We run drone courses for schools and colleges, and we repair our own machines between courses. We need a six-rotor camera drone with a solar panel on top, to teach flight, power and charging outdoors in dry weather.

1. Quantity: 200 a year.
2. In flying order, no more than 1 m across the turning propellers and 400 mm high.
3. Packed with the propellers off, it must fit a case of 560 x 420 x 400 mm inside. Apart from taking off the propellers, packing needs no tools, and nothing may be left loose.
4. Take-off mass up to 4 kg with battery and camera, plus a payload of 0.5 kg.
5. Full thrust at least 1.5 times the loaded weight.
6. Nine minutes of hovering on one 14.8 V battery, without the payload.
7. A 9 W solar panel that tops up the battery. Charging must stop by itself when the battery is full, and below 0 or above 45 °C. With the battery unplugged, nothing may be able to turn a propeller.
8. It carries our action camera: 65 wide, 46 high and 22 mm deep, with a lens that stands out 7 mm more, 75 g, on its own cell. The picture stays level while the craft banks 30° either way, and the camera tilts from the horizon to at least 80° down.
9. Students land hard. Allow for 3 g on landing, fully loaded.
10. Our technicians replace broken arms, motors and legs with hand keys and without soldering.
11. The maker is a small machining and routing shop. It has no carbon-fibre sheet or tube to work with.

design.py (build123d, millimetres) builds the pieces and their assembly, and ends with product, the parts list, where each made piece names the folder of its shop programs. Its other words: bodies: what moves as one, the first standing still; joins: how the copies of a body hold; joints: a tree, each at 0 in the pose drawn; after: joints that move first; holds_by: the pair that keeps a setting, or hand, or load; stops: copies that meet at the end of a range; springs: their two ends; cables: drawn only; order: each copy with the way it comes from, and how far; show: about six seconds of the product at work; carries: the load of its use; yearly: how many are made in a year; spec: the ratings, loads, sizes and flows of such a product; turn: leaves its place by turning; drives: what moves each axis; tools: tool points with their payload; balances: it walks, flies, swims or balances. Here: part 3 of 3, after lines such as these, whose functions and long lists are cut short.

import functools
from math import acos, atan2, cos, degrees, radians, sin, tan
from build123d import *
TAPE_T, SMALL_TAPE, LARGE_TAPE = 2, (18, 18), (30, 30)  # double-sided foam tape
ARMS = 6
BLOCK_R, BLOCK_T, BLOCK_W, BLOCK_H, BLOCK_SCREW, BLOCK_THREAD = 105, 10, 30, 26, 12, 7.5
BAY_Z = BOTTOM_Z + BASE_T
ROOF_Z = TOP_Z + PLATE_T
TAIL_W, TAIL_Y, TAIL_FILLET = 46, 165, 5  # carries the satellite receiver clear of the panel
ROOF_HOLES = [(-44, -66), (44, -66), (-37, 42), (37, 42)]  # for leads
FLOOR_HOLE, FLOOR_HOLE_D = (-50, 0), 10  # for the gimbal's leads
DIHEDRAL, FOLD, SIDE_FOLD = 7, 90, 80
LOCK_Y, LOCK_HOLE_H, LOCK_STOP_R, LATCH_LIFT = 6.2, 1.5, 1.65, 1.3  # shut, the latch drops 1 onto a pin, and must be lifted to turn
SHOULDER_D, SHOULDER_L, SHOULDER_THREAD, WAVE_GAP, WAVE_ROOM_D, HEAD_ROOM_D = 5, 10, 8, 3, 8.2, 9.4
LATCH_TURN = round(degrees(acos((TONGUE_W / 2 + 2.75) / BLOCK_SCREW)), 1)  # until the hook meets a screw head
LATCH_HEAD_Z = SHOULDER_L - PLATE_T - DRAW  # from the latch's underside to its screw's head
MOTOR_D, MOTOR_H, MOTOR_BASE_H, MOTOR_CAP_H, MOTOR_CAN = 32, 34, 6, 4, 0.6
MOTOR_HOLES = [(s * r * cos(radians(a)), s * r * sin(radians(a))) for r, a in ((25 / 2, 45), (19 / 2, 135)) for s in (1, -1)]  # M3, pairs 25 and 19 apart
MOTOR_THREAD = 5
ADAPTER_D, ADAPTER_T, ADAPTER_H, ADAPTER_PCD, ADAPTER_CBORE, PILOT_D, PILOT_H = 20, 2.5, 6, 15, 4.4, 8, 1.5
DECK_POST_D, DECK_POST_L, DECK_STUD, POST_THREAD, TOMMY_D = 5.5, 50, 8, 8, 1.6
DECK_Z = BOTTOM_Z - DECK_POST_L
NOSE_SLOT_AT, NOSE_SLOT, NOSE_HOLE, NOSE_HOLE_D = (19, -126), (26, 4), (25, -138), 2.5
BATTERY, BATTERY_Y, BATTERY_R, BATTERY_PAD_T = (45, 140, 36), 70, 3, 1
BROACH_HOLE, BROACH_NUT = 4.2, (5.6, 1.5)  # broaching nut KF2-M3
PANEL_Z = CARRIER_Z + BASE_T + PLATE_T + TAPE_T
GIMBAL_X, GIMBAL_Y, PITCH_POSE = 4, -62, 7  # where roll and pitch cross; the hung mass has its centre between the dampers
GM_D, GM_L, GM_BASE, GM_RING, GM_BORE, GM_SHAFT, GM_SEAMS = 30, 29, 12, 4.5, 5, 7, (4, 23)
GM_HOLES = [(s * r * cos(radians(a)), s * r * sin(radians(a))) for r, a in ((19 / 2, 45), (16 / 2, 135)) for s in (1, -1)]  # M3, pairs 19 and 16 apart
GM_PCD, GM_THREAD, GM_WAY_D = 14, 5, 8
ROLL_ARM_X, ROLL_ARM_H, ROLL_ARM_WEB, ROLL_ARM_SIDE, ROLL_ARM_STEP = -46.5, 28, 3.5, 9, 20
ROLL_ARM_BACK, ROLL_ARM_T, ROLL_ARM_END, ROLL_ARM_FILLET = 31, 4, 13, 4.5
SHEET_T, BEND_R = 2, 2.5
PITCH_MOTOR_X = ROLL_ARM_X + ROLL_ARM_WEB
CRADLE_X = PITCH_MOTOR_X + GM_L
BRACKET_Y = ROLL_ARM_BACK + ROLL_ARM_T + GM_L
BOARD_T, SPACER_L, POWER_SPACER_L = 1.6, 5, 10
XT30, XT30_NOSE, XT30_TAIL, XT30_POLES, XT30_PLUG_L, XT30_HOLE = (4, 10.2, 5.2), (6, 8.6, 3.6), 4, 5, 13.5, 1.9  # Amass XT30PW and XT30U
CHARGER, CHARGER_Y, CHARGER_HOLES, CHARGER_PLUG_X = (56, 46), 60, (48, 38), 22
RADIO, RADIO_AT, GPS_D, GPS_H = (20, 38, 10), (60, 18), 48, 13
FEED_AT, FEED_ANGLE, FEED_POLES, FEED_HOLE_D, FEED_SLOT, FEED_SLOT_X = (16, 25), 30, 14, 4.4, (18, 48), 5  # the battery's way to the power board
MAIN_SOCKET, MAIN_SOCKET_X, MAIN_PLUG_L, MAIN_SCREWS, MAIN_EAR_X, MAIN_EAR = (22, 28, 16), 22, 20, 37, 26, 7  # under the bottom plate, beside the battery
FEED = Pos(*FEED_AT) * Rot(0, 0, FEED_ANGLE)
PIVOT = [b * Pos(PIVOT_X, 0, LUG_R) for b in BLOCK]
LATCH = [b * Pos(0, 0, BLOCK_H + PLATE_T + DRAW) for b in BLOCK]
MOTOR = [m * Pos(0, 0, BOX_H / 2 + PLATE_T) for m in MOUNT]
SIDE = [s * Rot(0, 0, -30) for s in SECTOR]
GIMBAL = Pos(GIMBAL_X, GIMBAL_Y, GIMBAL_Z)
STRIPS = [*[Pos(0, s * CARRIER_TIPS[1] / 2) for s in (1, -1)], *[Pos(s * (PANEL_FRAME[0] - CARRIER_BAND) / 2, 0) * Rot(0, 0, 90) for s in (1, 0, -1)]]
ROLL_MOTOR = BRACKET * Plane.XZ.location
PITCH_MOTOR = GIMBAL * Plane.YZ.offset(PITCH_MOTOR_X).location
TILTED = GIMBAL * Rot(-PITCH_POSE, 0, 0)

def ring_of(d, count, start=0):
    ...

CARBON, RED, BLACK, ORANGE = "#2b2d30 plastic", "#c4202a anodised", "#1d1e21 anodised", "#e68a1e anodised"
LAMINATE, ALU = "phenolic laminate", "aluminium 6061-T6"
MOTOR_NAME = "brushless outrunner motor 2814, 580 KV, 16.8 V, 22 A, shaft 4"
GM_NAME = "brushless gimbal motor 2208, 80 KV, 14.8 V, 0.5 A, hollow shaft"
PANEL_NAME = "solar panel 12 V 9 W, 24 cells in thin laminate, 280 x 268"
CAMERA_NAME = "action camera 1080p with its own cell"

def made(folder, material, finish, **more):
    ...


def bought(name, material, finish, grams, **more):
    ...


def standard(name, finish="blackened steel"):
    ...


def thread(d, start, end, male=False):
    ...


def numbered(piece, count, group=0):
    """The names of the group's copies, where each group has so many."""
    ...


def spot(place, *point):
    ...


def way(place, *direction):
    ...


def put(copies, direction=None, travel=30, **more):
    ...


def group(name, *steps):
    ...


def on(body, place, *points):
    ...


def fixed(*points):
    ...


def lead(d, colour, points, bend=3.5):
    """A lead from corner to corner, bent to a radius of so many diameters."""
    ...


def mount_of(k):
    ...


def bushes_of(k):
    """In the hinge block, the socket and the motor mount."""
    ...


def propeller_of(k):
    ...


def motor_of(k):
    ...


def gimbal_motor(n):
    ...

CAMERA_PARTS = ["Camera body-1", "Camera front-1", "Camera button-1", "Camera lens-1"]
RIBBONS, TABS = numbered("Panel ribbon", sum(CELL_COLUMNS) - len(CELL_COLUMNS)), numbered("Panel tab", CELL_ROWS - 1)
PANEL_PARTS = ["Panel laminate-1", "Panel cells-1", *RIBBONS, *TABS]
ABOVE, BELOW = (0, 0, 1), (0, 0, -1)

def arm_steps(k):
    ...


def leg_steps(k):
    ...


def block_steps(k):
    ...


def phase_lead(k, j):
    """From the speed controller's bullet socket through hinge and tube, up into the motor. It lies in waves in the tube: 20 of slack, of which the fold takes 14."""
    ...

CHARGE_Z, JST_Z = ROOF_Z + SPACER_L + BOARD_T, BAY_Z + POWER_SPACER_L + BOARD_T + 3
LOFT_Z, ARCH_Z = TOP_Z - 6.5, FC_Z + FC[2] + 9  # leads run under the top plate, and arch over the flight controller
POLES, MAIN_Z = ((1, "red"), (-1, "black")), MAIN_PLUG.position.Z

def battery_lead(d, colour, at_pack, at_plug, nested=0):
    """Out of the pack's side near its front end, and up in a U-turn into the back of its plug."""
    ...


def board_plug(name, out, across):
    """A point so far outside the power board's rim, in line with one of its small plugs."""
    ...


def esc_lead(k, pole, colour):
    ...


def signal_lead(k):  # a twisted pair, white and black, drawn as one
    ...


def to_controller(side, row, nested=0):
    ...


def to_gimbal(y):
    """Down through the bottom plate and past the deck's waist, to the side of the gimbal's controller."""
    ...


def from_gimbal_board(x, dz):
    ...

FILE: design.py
# Supply rails
#   VBAT  battery, 14.8 V (16.8 full), 30 A hovering, 110 A at full throttle on a full pack, and sized for 6 x 22 = 132 A: 150 A plug and socket, 8 AWG, to the power board.
#         That plug is the hard stop and the only source of the rail; a stick gesture disarms the motors. The pack's own board balances its cells and guards
#         them against deep discharge and shorts. The flight controller reads VBAT / 11 on the yellow lead, and lands when it is low or the radio is lost.
#         The pair of leads stays under the bottom plate and beside the pack's front end, 130 and more from the compass.
#   PV    solar panel, 12 V 0.75 A: JST-XH plug, fuse, boost converter, switch and blocking diode on the charger board, then a three-core lead (charge, ground,
#         thermistor) through the battery plug's signal pins into the pack. It has no other way to VBAT, and without the thermistor it is off.
#         It holds the panel at 11.5 V, ends the charge at 16.2 V, starts again at 15.8 V, and works only from 0 to 45 C. It gives 2% of what hovering takes.
#   5 V   step-down converter on the power board, 2 A: flight controller, and through it receiver, telemetry radio and satellite receiver.
# Loads
#   Rotor motors 1-6   15 A each at 14.8 V, 22 A at most: 30 A speed controllers 1-6 (VBAT by XT30 plugs and 16 AWG, pulses by the white leads),
#                      three 18 AWG phase leads through the arm.
#   Roll motor         0.5 A: gimbal controller (VBAT, fused; pitch command from the flight controller), three-core lead.
#   Pitch motor        0.5 A: gimbal controller, three-core lead through the roll motor's hollow shaft.
#   Gimbal sensor      3.3 V: gimbal controller, four-core lead through both hollow shafts.
#   Leads of several cores are drawn as one, and their small plugs are left off
#   The camera runs on its own cell. There are no brakes, encoders or fans.
CABLES = [
    *[battery_lead(6.5, colour, s * 3.4, s * FEED_POLES / 2) for s, colour in POLES],
    battery_lead(2.4, "black", 0, 0, nested=7),
    *[lead(6.5, colour, on("frame", FEED, (MAIN_SOCKET_X, s * FEED_POLES / 2, MAIN_Z), (0, s * FEED_POLES / 2, MAIN_Z), (0, s * FEED_POLES / 2, BAY_Z + POWER_SPACER_L)), 3.2) for s, colour in POLES],
    lead(2.4, "black", on("frame", FEED, (MAIN_SOCKET_X, 12, MAIN_Z), (11, 16, MAIN_Z), (11, 16, LOFT_Z))
         + fixed((*ROOF_HOLES[2], LOFT_Z), (*ROOF_HOLES[2], CHARGE_Z + 20), (-CHARGER_PLUG_X, CHARGER_Y, CHARGE_Z + 20), (-CHARGER_PLUG_X, CHARGER_Y, CHARGE_Z))),
    *[esc_lead(k, *pole) for k in range(ARMS) for pole in POLES],
    *[phase_lead(k, j) for k in range(ARMS) for j in range(3)],
    *[signal_lead(k) for k in range(ARMS)],
    *[lead(1.4, colour, fixed((20 + s * 3, 30, PANEL_Z), (20 + s * 3, 30, ARCH_Z + 12), (CHARGER_PLUG_X, CHARGER_Y + s * 1.25, ARCH_Z - 6), (CHARGER_PLUG_X, CHARGER_Y + s * 1.25, CHARGE_Z))) for s, colour in POLES],
    *[lead(1.4, colour, fixed(board_plug("controller", -2, s), board_plug("controller", 10 - s, s), (ROOF_HOLES[3][0] - s, -33, LOFT_Z + 3),
                              (ROOF_HOLES[3][0] - s, ROOF_HOLES[3][1], LOFT_Z + 3), (ROOF_HOLES[3][0] - s, ROOF_HOLES[3][1], ARCH_Z - s), *to_controller(1, 1, s)))
      for s, colour in ((2, "red"), (0, "black"), (-2, "yellow"))],
    *[lead(1.4, colour, fixed(board_plug("gimbal", -2, -s), (FLOOR_HOLE[0], s, JST_Z), *to_gimbal(s))) for s, colour in POLES],
    lead(1.4, "white", fixed(*to_controller(-1, 0)[::-1], (ROOF_HOLES[2][0] - 3, ROOF_HOLES[2][1] - 1, ARCH_Z), (ROOF_HOLES[2][0] - 3, ROOF_HOLES[2][1] - 1, LOFT_Z),
                             (FLOOR_HOLE[0], 3.2, LOFT_Z), *to_gimbal(3.2))),
    *[lead(2, "black", fixed((s * RADIO_AT[0], 5, ROOF_Z + TAPE_T + RADIO[2]), (s * RADIO_AT[0], 5, ARCH_Z), *to_controller(s, -1))) for s in (1, -1)],
    lead(2.4, "black", fixed((0, TAIL_Y - GPS_D / 2, ROOF_Z + 7), (0, CHARGER_Y + CHARGER[1], ROOF_Z + 7), (-8, CHARGER_Y + CHARGER[1] / 2, ARCH_Z), *to_controller(-1, 1))),
    lead(1.6, "black", from_gimbal_board(20, 0) + on("frame", ROLL_MOTOR, (GM_D / 2 + 9, 0, -14), (GM_D / 2 + 9, 0, 4), (GM_D / 2, 0, 4))),
    lead(1.4, "black", from_gimbal_board(0, 1) + on("frame", GIMBAL, (0, BRACKET_Y, 1)) + on("roll arm", GIMBAL, (0, ROLL_ARM_BACK - 2, 1), (PITCH_MOTOR_X + 10, ROLL_ARM_BACK - 2, 1), (PITCH_MOTOR_X + 10, GM_D / 2, 1))),
    lead(0.9, "white", from_gimbal_board(1.2, -0.8) + on("frame", GIMBAL, (1.2, BRACKET_Y, -0.8))
         + on("roll arm", GIMBAL, (1.2, ROLL_ARM_BACK - 1.8, -0.8), (PITCH_MOTOR_X + 8.2, ROLL_ARM_BACK - 1.8, -0.8), (PITCH_MOTOR_X + 8.2, ROLL_ARM_STEP - 1.3, -0.4),
              (PITCH_MOTOR_X + 1.6, ROLL_ARM_STEP - 1.3, 0), (PITCH_MOTOR_X + 1.6, 0, 0))
         + on("cradle", TILTED, (CRADLE_X + SHEET_T + 1.5, 0, 0), (CRADLE_X + SHEET_T + 1.5, 0, 9))),
]

product = {
    "name": "Solar hexacopter, 600 mm, with folding arms and a two-axis camera gimbal",
    "yearly": 200,
    "pieces": {
        "Bottom plate": made("bottom_plate", LAMINATE, CARBON),
        "Top plate": made("top_plate", LAMINATE, CARBON),
        "Lower deck": made("lower_deck", LAMINATE, CARBON),
        "Panel carrier": made("panel_carrier", LAMINATE, CARBON),
        "Panel frame": made("panel_frame", LAMINATE, CARBON),
        "Controller plate": made("controller_plate", LAMINATE, CARBON),
        "Gimbal top plate": made("gimbal_top_plate", LAMINATE, CARBON),
        "Gimbal lower plate": made("gimbal_lower_plate", LAMINATE, CARBON),
        "Motor plate": made("motor_plate", LAMINATE, CARBON),
        "Arm tube": made("arm_tube", LAMINATE, CARBON),
        "Leg tube": made("leg_tube", ALU, BLACK),
        "Skid tube": made("skid_tube", ALU, BLACK),
        "Hinge block": made("hinge_block", ALU, RED),
        "Arm socket": made("arm_socket", ALU, RED),
        "Pinch collar": made("pinch_collar", ALU, ORANGE),
        "Latch": made("latch", ALU, RED),
        "Red motor mount": made("motor_mount", ALU, RED),
        "Black motor mount": made("motor_mount", ALU, BLACK),
        "Red mount cap": made("mount_cap", ALU, RED),
        "Black mount cap": made("mount_cap", ALU, BLACK),
        "Leg block": made("leg_block", ALU, RED),
        "Tee": made("tee", ALU, RED),
        "Skid foot": made("skid_foot", "rubber EPDM", "#2a2a2c rubber"),
        "Deck post": made("deck_post", ALU, RED, threads=[thread(3, (0, 0, DECK_STUD), (0, 0, 1.5), True)]),
        "Panel post": made("panel_post", ALU, RED),
        "Prop adapter": made("prop_adapter", ALU, BLACK),
        "Prop washer": made("prop_washer", ALU, BLACK),
        "Roll arm": made("roll_arm", ALU, BLACK),
        "Roll bracket": made("roll_bracket", "aluminium 5052-H32", BLACK),
        "Cradle": made("cradle", "aluminium 5052-H32", BLACK),
        "Power board": made("power_board", "FR4", "black plastic"),
        "Charger board": made("charger_board", "FR4", "green plastic"),
        "Small tape": made("small_tape", "foam", "#3a3a3a foam"),
        "Large tape": made("large_tape", "foam", "#3a3a3a foam"),
        "Battery pad": made("battery_pad", "rubber", "black rubber"),
        "Propeller CW": bought("carbon fibre propeller 11.5 x 6 inch, clockwise, 5 mm bore, balanced", "carbon fibre", "#303438 plastic", 16),
        "Propeller CCW": bought("carbon fibre propeller 11.5 x 6 inch, anticlockwise, 5 mm bore, balanced", "carbon fibre", "#303438 plastic", 16),
        "Motor base": bought(MOTOR_NAME, "aluminium", BLACK, 15, threads=[thread(3, (*p, 0), (*p, MOTOR_THREAD)) for p in MOTOR_HOLES]),
        "Motor windings": bought(MOTOR_NAME, "copper on silicon steel", "copper", 46),
        "Motor bearing": bought(MOTOR_NAME, "bearing steel", "steel", 1),
        "Motor bell": bought(MOTOR_NAME, "aluminium and steel", BLACK, 40, threads=[thread(2, spot(p, 0, 0, MOTOR_H), spot(p, 0, 0, MOTOR_H - MOTOR_CAP_H)) for p in ring_of(ADAPTER_PCD, 3)]),
        "Gimbal motor base": bought(GM_NAME, "aluminium", BLACK, 10, threads=[thread(3, (*p, 0), (*p, GM_THREAD)) for p in GM_HOLES]),
        "Gimbal motor windings": bought(GM_NAME, "copper on silicon steel", "copper", 13),
        "Gimbal motor ring": bought(GM_NAME, "steel", "chrome", 9),
        "Gimbal motor bell": bought(GM_NAME, "aluminium", BLACK, 7, threads=[thread(2, spot(p, 0, 0, GM_L), spot(p, 0, 0, GM_L - GM_THREAD)) for p in ring_of(GM_PCD, 4, 45)]),
        "Gimbal damper": bought("rubber damper ball 15 x 14 for 7 mm holes, 300 g", "silicone", "black rubber", 1.5),
        "Controller damper": bought("rubber damper ball 11 x 6 for 7 mm holes, 30 g", "silicone", "black rubber", 0.8),
        "Gimbal controller": bought("two-axis brushless gimbal controller 14.8 V 1.5 A", "FR4", "black plastic", 14),
        "Gimbal sensor": bought("inertial sensor module MPU-6050, 3.3 V", "FR4", "black plastic", 1),
        "Camera body": bought(CAMERA_NAME, "ABS", "#1f8f8f plastic", 60),
        "Camera front": bought(CAMERA_NAME, "ABS", "#cfe05a plastic", 6),
        "Camera button": bought(CAMERA_NAME, "ABS", "#4fe0e6 plastic", 1),
        "Camera lens": bought(CAMERA_NAME, "ABS", "#141416 plastic", 8),
        "Camera tie": bought("cable tie 4.8 x 200, nylon, 220 N", "pa66", "black plastic", 1.4, flexible=True),
        "Panel laminate": bought(PANEL_NAME, "PET", "#b9bdc2 plastic", 125),
        "Panel pad": bought("double-sided acrylic foam tape 2 thick, for outdoor use to 90 C, strip 180 x 10", "foam", "#3a3a3a foam", 2.6),
        "Panel cells": bought(PANEL_NAME, "silicon", "#3f4f66 plastic", 30),
        "Panel ribbon": bought(PANEL_NAME, "copper", "#d2d4d8 paint", 0.5),
        "Panel tab": bought(PANEL_NAME, "copper", "#d2d4d8 paint", 0.3),
        "Battery": bought("protected lithium polymer battery pack 4S 14.8 V 5 Ah 30C, with balancing and protection board, 150 A fuse and thermistor", "lithium polymer", "#23252a plastic", 520),
        "Front strap": bought("hook-and-loop battery strap 16 x 250", "fabric", "black fabric", 4),
        "Rear strap": bought("hook-and-loop battery strap 16 x 230", "fabric", "black fabric", 4),
        "Payload strap": bought("hook-and-loop strap 16 x 250", "fabric", "black fabric", 4),
        "Battery socket": bought("battery socket 150 A, two 7 mm poles and four signal pins, in a screw-on holder", "PA6", "black plastic", 18,
                                 threads=[thread(3, (MAIN_EAR_X - MAIN_SOCKET_X, s * MAIN_SCREWS / 2, 0), (MAIN_EAR_X - MAIN_SOCKET_X, s * MAIN_SCREWS / 2, -MAIN_EAR)) for s in (1, -1)]),
        "Battery plug": bought("anti-spark battery plug 150 A, two 7 mm poles and four signal pins", "PA6", "black plastic", 15),
        "Supply socket": bought("XT30PW-F right-angle board socket, 30 A", "PA6", "yellow plastic", 1.3),
        "Supply plug": bought("XT30U-M plug, 30 A", "PA6", "yellow plastic", 0.9),
        "Controller tie": bought("cable tie 2.5 x 100, nylon, 80 N", "pa66", "black plastic", 0.3, flexible=True),
        "Speed controller": bought("brushless speed controller 30 A, 2S to 4S, with low-voltage cut-off and 3.5 mm bullet sockets", "FR4", "#17181b plastic", 28),
        "Flight controller": bought("flight controller 5 V with gyroscopes, accelerometers, compass and barometer", "ABS", "#c9c9c4 plastic", 38),
        "Receiver": bought("2.4 GHz control receiver 5 V", "ABS", "black plastic", 12),
        "Telemetry radio": bought("telemetry radio 5 V 100 mW", "ABS", "black plastic", 16),
        "Satellite receiver": bought("satellite receiver with compass, 5 V", "ABS", "black plastic", 30),
        "Hinge cable bush": bought("rubber sleeve grommet for a 10 mm hole, 10 long", "rubber EPDM", "black rubber", 0.5),
        "Cable bush": bought("rubber sleeve grommet for a 10 mm hole, 8 long", "rubber EPDM", "black rubber", 0.4),
        "Cradle cable bush": bought("rubber sleeve grommet for an 8 mm hole, 2 long", "rubber EPDM", "black rubber", 0.1),
        "Gimbal cable bush": bought("rubber sleeve grommet for an 8 mm hole, 4 long", "rubber EPDM", "black rubber", 0.2),
        "Cable label": bought("cable tag, self-adhesive paper", "card", "white paint", 0.1),
        "Top screw": standard("ISO4762 M3x8"),
        "Bottom screw": standard("ISO7380 M3x8"),
        "Pivot bolt": standard("ISO4762 M3x35"),
        "Pivot nut": standard("ISO10511 M3", "zinc steel"),
        "Wave spring": bought("crest-to-crest wave spring for an 8 mm bore and a 5 mm shaft, free height 4.5, 10 N at 3, 19 N at 1.7", "stainless spring steel 301", "steel", 0.2),
        "Brake ring": bought("O-ring 4 x 1.5, polyurethane, 90 Shore A", "polyurethane rubber", "black rubber", 0.04),
        "Block dowel": standard("ISO2338 2.5x8", "steel"),

        "Lock pin": standard("ISO2338 2.5x12", "steel"),
        "Latch screw": bought("shoulder screw 5 x 10, M4, 12.9", "alloy steel 12.9", "blackened steel", 4, threads=[thread(4, (0, 0, -2), (0, 0, -SHOULDER_THREAD), True)]),
        "Collar screw": standard("ISO4762 M2.5x10"),
        "Tube pin": standard("ISO2338 2.5x4", "steel"),
        "Tube screw": standard("ISO7380 M2.5x5"),
        "Cap screw": standard("ISO4762 M2.5x10"),
        "Mount screw": standard("ISO4762 M2.5x8"),
        "Motor screw": standard("ISO4762 M3x6"),
        "Adapter screw": standard("ISO4762 M2x6"),
        "Prop nut": standard("ISO7040 M5"),
        "Leg screw": standard("ISO7380 M3x10"),
        "Pinch screw": standard("ISO4762 M2.5x10"),
        "Deck screw": standard("ISO7380 M3x8"),
        "Socket screw": standard("ISO7380 M3x8"),
        "Spacer": bought("aluminium round spacer M3 x 5, plain, outside 6", "aluminium", "plain aluminium", 0.27),
        "Tall spacer": bought("aluminium round spacer M3 x 10, plain, outside 6", "aluminium", "plain aluminium", 0.55),
        "Drop sleeve": bought("aluminium round spacer M3 x 20, plain, outside 6", "aluminium", "plain aluminium", 1.1),
        "Drop washer": bought("wide washer 3.2 x 12 x 1", "mild steel", "zinc steel", 0.8),
        "Drop bolt": standard("ISO4762 M3x35", "zinc steel"),
        "Frame nut": bought("broaching nut KF2-M3", "mild steel", "zinc steel", 0.3, threads=[thread(3, (0, 0, -BROACH_NUT[1]), (0, 0, BROACH_NUT[1]))]),
        "Frame screw": standard("ISO7380 M3x6"),
        "Long board screw": standard("ISO7380 M3x20"),
        "Board screw": standard("ISO7380 M3x14"),
        "Board nut": standard("ISO10511 M3", "zinc steel"),
        "Post screw": standard("ISO7380 M3x8"),
        "Gimbal bolt": standard("ISO7380 M3x10", "zinc steel"),
        "Gimbal nut": standard("ISO10511 M3", "zinc steel"),
        "Roll motor screw": standard("ISO7380 M3x6"),
        "Roll arm screw": standard("ISO4762 M2x8"),
        "Pitch motor screw": standard("ISO10642 M3x8"),
        "Cradle screw": standard("ISO4762 M2x6"),
    },
    "bodies": {
        "frame": ["Bottom plate-1"],
        **{f"arm {k + 1}": [*[f"{p}-{k + 1}" for p in ("Arm socket", "Pinch collar", "Collar screw", "Arm tube", "Tube pin", "Tube screw")], *mount_of(k), *motor_of(k)[:-1], *numbered("Brake ring", 2, k), *bushes_of(k)[1:],
                            *numbered("Cap screw", 2, k), *numbered("Motor plate", 2, k), *numbered("Mount screw", 8, k), *numbered("Motor screw", 4, k)] for k in range(ARMS)},
        **{f"rotor {k + 1}": [*[f"{p}-{k + 1}" for p in ("Motor bell", "Prop adapter", "Prop washer", "Prop nut")], propeller_of(k), *numbered("Adapter screw", 3, k)] for k in range(ARMS)},
        **{f"latch {k + 1}": [f"Latch-{k + 1}"] for k in range(ARMS)},
        "roll arm": ["Roll arm-1", "Gimbal cable bush-2", *gimbal_motor(1)[2:], *gimbal_motor(2)[:2], *numbered("Roll arm screw", 4), *numbered("Pitch motor screw", 4)],
        "cradle": ["Cradle-1", "Cradle cable bush-1", *gimbal_motor(2)[2:], *numbered("Cradle screw", 4), "Gimbal sensor-1", *CAMERA_PARTS, "Camera tie-1"],
    },
    "joins": [
        *[j for k in range(ARMS) for j in (
            [f"Pinch collar-{k + 1}", f"Arm socket-{k + 1}", "clamp"], [f"Arm socket-{k + 1}", f"Arm tube-{k + 1}", "clamp"], [mount_of(k)[1], f"Arm tube-{k + 1}", "clamp"],
            [f"Tube pin-{k + 1}", mount_of(k)[0], "press"], *[[pin, f"Hinge block-{k + 1}", "press"] for pin in (*numbered("Block dowel", 2, k), f"Lock pin-{k + 1}")],
            [f"Supply socket-{k + 1}", "Power board-1", "solder"], [f"Controller tie-{k + 1}", f"Speed controller-{k + 1}", "tie"],
            *[[bush, seat, "press"] for bush, seat in zip(bushes_of(k), (f"Hinge block-{k + 1}", f"Arm socket-{k + 1}", mount_of(k)[0]))],
            [f"Small tape-{k + 1}", "Bottom plate-1", "glue"], [f"Speed controller-{k + 1}", f"Small tape-{k + 1}", "glue"])],
        *[[f"{holder}-{n}", f"Leg tube-{n}", "clamp"] for holder in ("Leg block", "Tee") for n in (1, 2)],
        *[[f"Skid foot-{n + 1}", f"Skid tube-{n // 2 + 1}", "press"] for n in range(4)],
        *[[f"Skid tube-{n}", f"Tee-{n}", "glue"] for n in (1, 2)],
        *[[tape, other, "glue"] for tape, *others in (
            ("Small tape-7", "Top plate-1", "Receiver-1"), ("Small tape-8", "Top plate-1", "Telemetry radio-1"), ("Small tape-9", "Gimbal lower plate-1", "Gimbal controller-1"),
            ("Large tape-1", "Controller plate-1", "Flight controller-1"), ("Large tape-2", "Top plate-1", "Satellite receiver-1")) for other in others],
        *[[strip, other, "glue"] for strip in numbered("Panel pad", len(STRIPS)) for other in ("Panel frame-1", "Panel laminate-1")],
        *[[nut, "Panel frame-1", "press"] for nut in numbered("Frame nut", 4)],
        *[[ball, plate, "snap"] for ball in numbered("Gimbal damper", 4) for plate in ("Gimbal top plate-1", "Gimbal lower plate-1")],
        *[[ball, plate, "snap"] for ball in numbered("Controller damper", 4) for plate in ("Top plate-1", "Controller plate-1")],
        ["Gimbal cable bush-1", "Roll bracket-1", "press"], ["Cradle cable bush-1", "Cradle-1", "press"], ["Gimbal cable bush-2", "Roll arm-1", "press"],
        # The straps close by hook and loop, and open to change the battery
        *[[strap, held, "tie"] for strap in ("Front strap-1", "Rear strap-1") for held in ("Battery-1", "Lower deck-1")],
        ["Payload strap-1", "Lower deck-1", "tie"],
        ["Camera tie-1", "Camera body-1", "tie"], ["Camera tie-1", "Cradle-1", "tie"],
        ["Camera front-1", "Camera body-1", "glue"], ["Camera lens-1", "Camera front-1", "glue"],
        ["Panel cells-1", "Panel laminate-1", "glue"], *[[ribbon, "Panel cells-1", "solder"] for ribbon in RIBBONS], *[[tab, "Panel laminate-1", "glue"] for tab in TABS],
        ["Battery pad-1", "Lower deck-1", "glue"], ["Gimbal sensor-1", "Cradle-1", "glue"],
        # Plugs are held by their sprung contacts and pull out by hand
        ["Battery plug-1", "Battery socket-1", "press"], *[[f"Supply plug-{k + 1}", f"Supply socket-{k + 1}", "press"] for k in range(ARMS)],
    ],
    "joints": [
        *[{"name": f"latch {k + 1}", "type": "turn-slide", "on": "frame", "moves": f"latch {k + 1}", "at": spot(LATCH[k], 0, 0, 0), "axis": [0, 0, 1],
           "range": {"slide": [0, LATCH_LIFT], "turn": [0, LATCH_TURN]}, "after": {f"latch {k + 1}.slide": LATCH_LIFT}, "holds_by": [f"Lock pin-{k + 1}", f"Latch-{k + 1}"]} for k in range(ARMS)],
        # Every hinge goes to 90, but the side arms meet the legs at 80. Neighbours fold together only with their propellers off.
        *[{"name": f"fold {k + 1}", "type": "hinge", "on": "frame", "moves": f"arm {k + 1}", "at": spot(PIVOT[k], 0, 0, 0), "axis": way(PIVOT[k], 0, 1, 0),
           "range": [0, FOLD if k % 3 else SIDE_FOLD], "after": {f"latch {k + 1}.slide": LATCH_LIFT, f"latch {k + 1}.turn": LATCH_TURN},
           "holds_by": [f"Latch-{k + 1}", f"Arm socket-{k + 1}"]} for k in range(ARMS)],
        *[{"name": f"rotor {k + 1}", "type": "hinge", "on": f"arm {k + 1}", "moves": f"rotor {k + 1}", "at": spot(MOTOR[k], 0, 0, MOTOR_H / 2), "axis": way(MOTOR[k], 0, 0, 1)} for k in range(ARMS)],
        {"name": "roll", "type": "hinge", "on": "frame", "moves": "roll arm", "at": spot(ROLL_MOTOR, 0, 0, GM_L / 2), "axis": [0, 1, 0], "range": [-45, 45]},
        {"name": "pitch", "type": "hinge", "on": "roll arm", "moves": "cradle", "at": spot(PITCH_MOTOR, 0, 0, GM_L / 2), "axis": [1, 0, 0], "range": [PITCH_POSE - 30, PITCH_POSE + 90]},
    ],
    "stops": [
        *[{"joint": f"fold {k + 1}", "at": 0, "between": [f"Arm socket-{k + 1}", f"Hinge block-{k + 1}"]} for k in range(ARMS)],
        *[{"joint": f"fold {k + 1}", "at": FOLD, "between": [f"Arm socket-{k + 1}", f"Hinge block-{k + 1}"]} for k in range(ARMS) if k % 3],
        *[{"joint": f"fold {k + 1}", "at": SIDE_FOLD, "between": [f"Motor plate-{2 * k + 2}", f"Tee-{k // 3 + 1}"]} for k in (0, 3)],
        *[{"joint": f"latch {k + 1}.{move}", "at": at, "between": [f"Latch-{k + 1}", other]} for k in range(ARMS) for move, at, other in (
            ("turn", 0, f"Lock pin-{k + 1}"), ("turn", LATCH_TURN, f"Top screw-{2 * k + 1}"), ("slide", 0, f"Arm socket-{k + 1}"), ("slide", LATCH_LIFT, f"Latch screw-{k + 1}"))],
    ],
    "springs": [
        {"copy": f"Wave spring-{k + 1}", "from": [f"latch {k + 1}", spot(LATCH[k], 0, 0, LATCH_HEAD_Z - WAVE_GAP)], "to": ["frame", spot(LATCH[k], 0, 0, LATCH_HEAD_Z)]} for k in range(ARMS)
    ],
    "drives": [
        # 0.0165 N m an ampere. 8,500 rpm unloaded; with its propeller 4,300 hovering, and 6,200 at 15 A for 12 N of thrust.
        *[{"joint": f"rotor {k + 1}", "by": [f"Motor base-{k + 1}", f"Motor bell-{k + 1}"], "rated": 0.19, "peak": 0.25, "speed": 8500 * 6, "brake": False} for k in range(ARMS)],
        *[{"joint": joint, "by": [f"Gimbal motor base-{n}", f"Gimbal motor bell-{n}"], "rated": 0.03, "peak": 0.05, "speed": 200, "brake": False} for n, joint in ((1, "roll"), (2, "pitch"))],
    ],
    "tools": [{"on": "Lower deck-1", "at": [0, NOSE_SLOT_AT[1], DECK_Z], "payload_kg": 0.5}],
    "carries": [{"on": ["Lower deck-1"], "newtons": 15}],  # the payload in a landing at 3 g
    "balances": True,
    "cables": CABLES,
    "order": [
        put("Bottom plate-1"), *[step for k in range(ARMS) for step in (block_steps(k), put(f"@block {k + 1}", ABOVE))], put(numbered("Bottom screw", 8), BELOW), put(numbered("Deck post", 4), BELOW),
        # All soldering is done on the bench: the board gets its six sockets and the battery socket's leads, and that socket passes down through the plate's slot.
        group("power", put("Power board-1"), put(numbered("Supply socket", ARMS), ABOVE)),
        put("Battery socket-1", BELOW), put(numbered("Socket screw", 2), ABOVE),
        put(numbered("Long board screw", 3), BELOW), put(numbered("Tall spacer", 3), ABOVE), put("@power", ABOVE), put(numbered("Board nut", 7)[4:], ABOVE),
        *[step for k in (0, 1) for step in (leg_steps(k), put(f"@leg {k + 1}", BELOW), put(numbered("Leg screw", 4, k), ABOVE))],
        put(numbered("Small tape", ARMS), ABOVE), put(numbered("Speed controller", ARMS), ABOVE), put(numbered("Controller tie", ARMS), in_place="tied"),
        *[put(f"Supply plug-{k + 1}", path=[way(SIDE[k], XT30_NOSE[0] + 2, 0, 0), (0, 0, BLOCK_H)]) for k in range(ARMS)],
        # The arms go on while the bay is open, so that their leads can be plugged in.
        *[step for k in range(ARMS) for step in (arm_steps(k), put(f"@arm {k + 1}", way(PIVOT[k], 1, 0, 0), 40),
                                                 put(f"Pivot bolt-{k + 1}", way(PIVOT[k], 0, -1, 0), 40), put(f"Pivot nut-{k + 1}", way(PIVOT[k], 0, 1, 0), 10))],
        group("roof", put("Top plate-1"), put(numbered("Board screw", 4), BELOW), put(numbered("Spacer", 4), ABOVE), put("Charger board-1", ABOVE), put(numbered("Board nut", 4), ABOVE),
              put(numbered("Panel post", 4), ABOVE), put(numbered("Post screw", 4), BELOW), put(numbered("Controller damper", 4), ABOVE), put("Controller plate-1", ABOVE),
              put(["Small tape-7", "Small tape-8", "Large tape-1", "Large tape-2"], ABOVE), put(["Receiver-1", "Telemetry radio-1", "Flight controller-1", "Satellite receiver-1"], ABOVE, 70)),
        put("@roof", ABOVE, 40), put(numbered("Top screw", 2 * ARMS), ABOVE), put(numbered("Cable label", 2), (0, -1, 0), 40),
        put(numbered("Latch", ARMS), ABOVE), put(numbered("Wave spring", ARMS), ABOVE), put(numbered("Latch screw", ARMS), ABOVE),
        group("deck",
              group("pitch unit", put(gimbal_motor(2)), put("Cradle-1", (1, 0, 0)), put(numbered("Cradle screw", 4), (1, 0, 0)), put("Cradle cable bush-1", (1, 0, 0)), put("Gimbal sensor-1", (1, 0, 0))),
              group("gimbal", put("Gimbal lower plate-1"), put("Roll bracket-1", BELOW), put(numbered("Gimbal bolt", 2), ABOVE), put(numbered("Gimbal nut", 2, 1), BELOW, 10),
                    put("Small tape-9", ABOVE), put("Gimbal controller-1", ABOVE), put(numbered("Gimbal damper", 4), ABOVE)),
              put("Lower deck-1"), put("Gimbal top plate-1", BELOW), put("@gimbal", BELOW),
              put(numbered("Drop sleeve", 2), BELOW), put(numbered("Drop washer", 2), BELOW), put(numbered("Drop bolt", 2), BELOW, 40), put(numbered("Gimbal nut", 2), ABOVE),
              put(gimbal_motor(1), (0, -1, 0)), put(numbered("Roll motor screw", 4), (0, 1, 0)), put("Gimbal cable bush-1", (0, 1, 0)),
              put("Roll arm-1", (0, -1, 0)), put(numbered("Roll arm screw", 4), (0, -1, 0)), put("Gimbal cable bush-2", (0, -1, 0)),
              put("@pitch unit", (0, -1, 0), 50), put(numbered("Pitch motor screw", 4), (-1, 0, 0)), put("Battery pad-1", ABOVE)),
        put("@deck", BELOW), put(numbered("Deck screw", 4), BELOW),
        put(CAMERA_PARTS, way(TILTED, 0, -1, 0), 50), put("Camera tie-1", in_place="tied"),
        put("Panel carrier-1", ABOVE), put(numbered("Post screw", 4, 1), ABOVE),
        group("panel", put("Panel frame-1"), put(numbered("Frame nut", 4), ABOVE), put(numbered("Panel pad", len(STRIPS)), ABOVE), put(PANEL_PARTS, ABOVE)),
        put("@panel", ABOVE), put(numbered("Frame screw", 4), BELOW, 15),
        put("Battery-1", (0, 1, 0), BATTERY[1]), put(["Front strap-1", "Rear strap-1", "Payload strap-1"], in_place="tied"), put("Battery plug-1", way(FEED, 1, 0, 0), 15),
        *[put(copy, way(MOTOR[k], 0, 0, 1)) for k in range(ARMS) for copy in (propeller_of(k), f"Prop washer-{k + 1}", f"Prop nut-{k + 1}")],
    ],
    "show": [
        *[{"move": {f"latch {k + 1}.{move}": to for k in range(ARMS)}, "seconds": 0.25} for move, to in (("slide", LATCH_LIFT), ("turn", LATCH_TURN))],
        *[{"move": {f"fold {k + 1}": down * (FOLD if k % 3 else SIDE_FOLD) for k in range(first, ARMS, 2)}, "seconds": 0.8 if down else 0.5} for first in (0, 1) for down in (1, 0)],
        *[{"move": {f"latch {k + 1}.{move}": 0 for k in range(ARMS)}, "seconds": 0.25} for move in ("turn", "slide")],
        *[{"move": {**{f"rotor {k + 1}": (1 if k % 2 else -1) * 720 * (n + 1) for k in range(ARMS)}, "roll": roll, "pitch": pitch}, "seconds": 1, "steady": True}
          for n, (roll, pitch) in enumerate(((25, 0), (-25, 30), (0, 90), (0, 0)))],
    ],
    "spec": {
        "grams": 3200,
        "volts": 14.8, "watts": 440, "run_hours": 0.15,
        "loads": [{"on": mount_of(k)[0], "newtons": 12, "way": way(MOTOR[k], 0, 0, 1), "at": spot(MOTOR[k], 0, 0, 0)} for k in (0, 4)],
    },
}
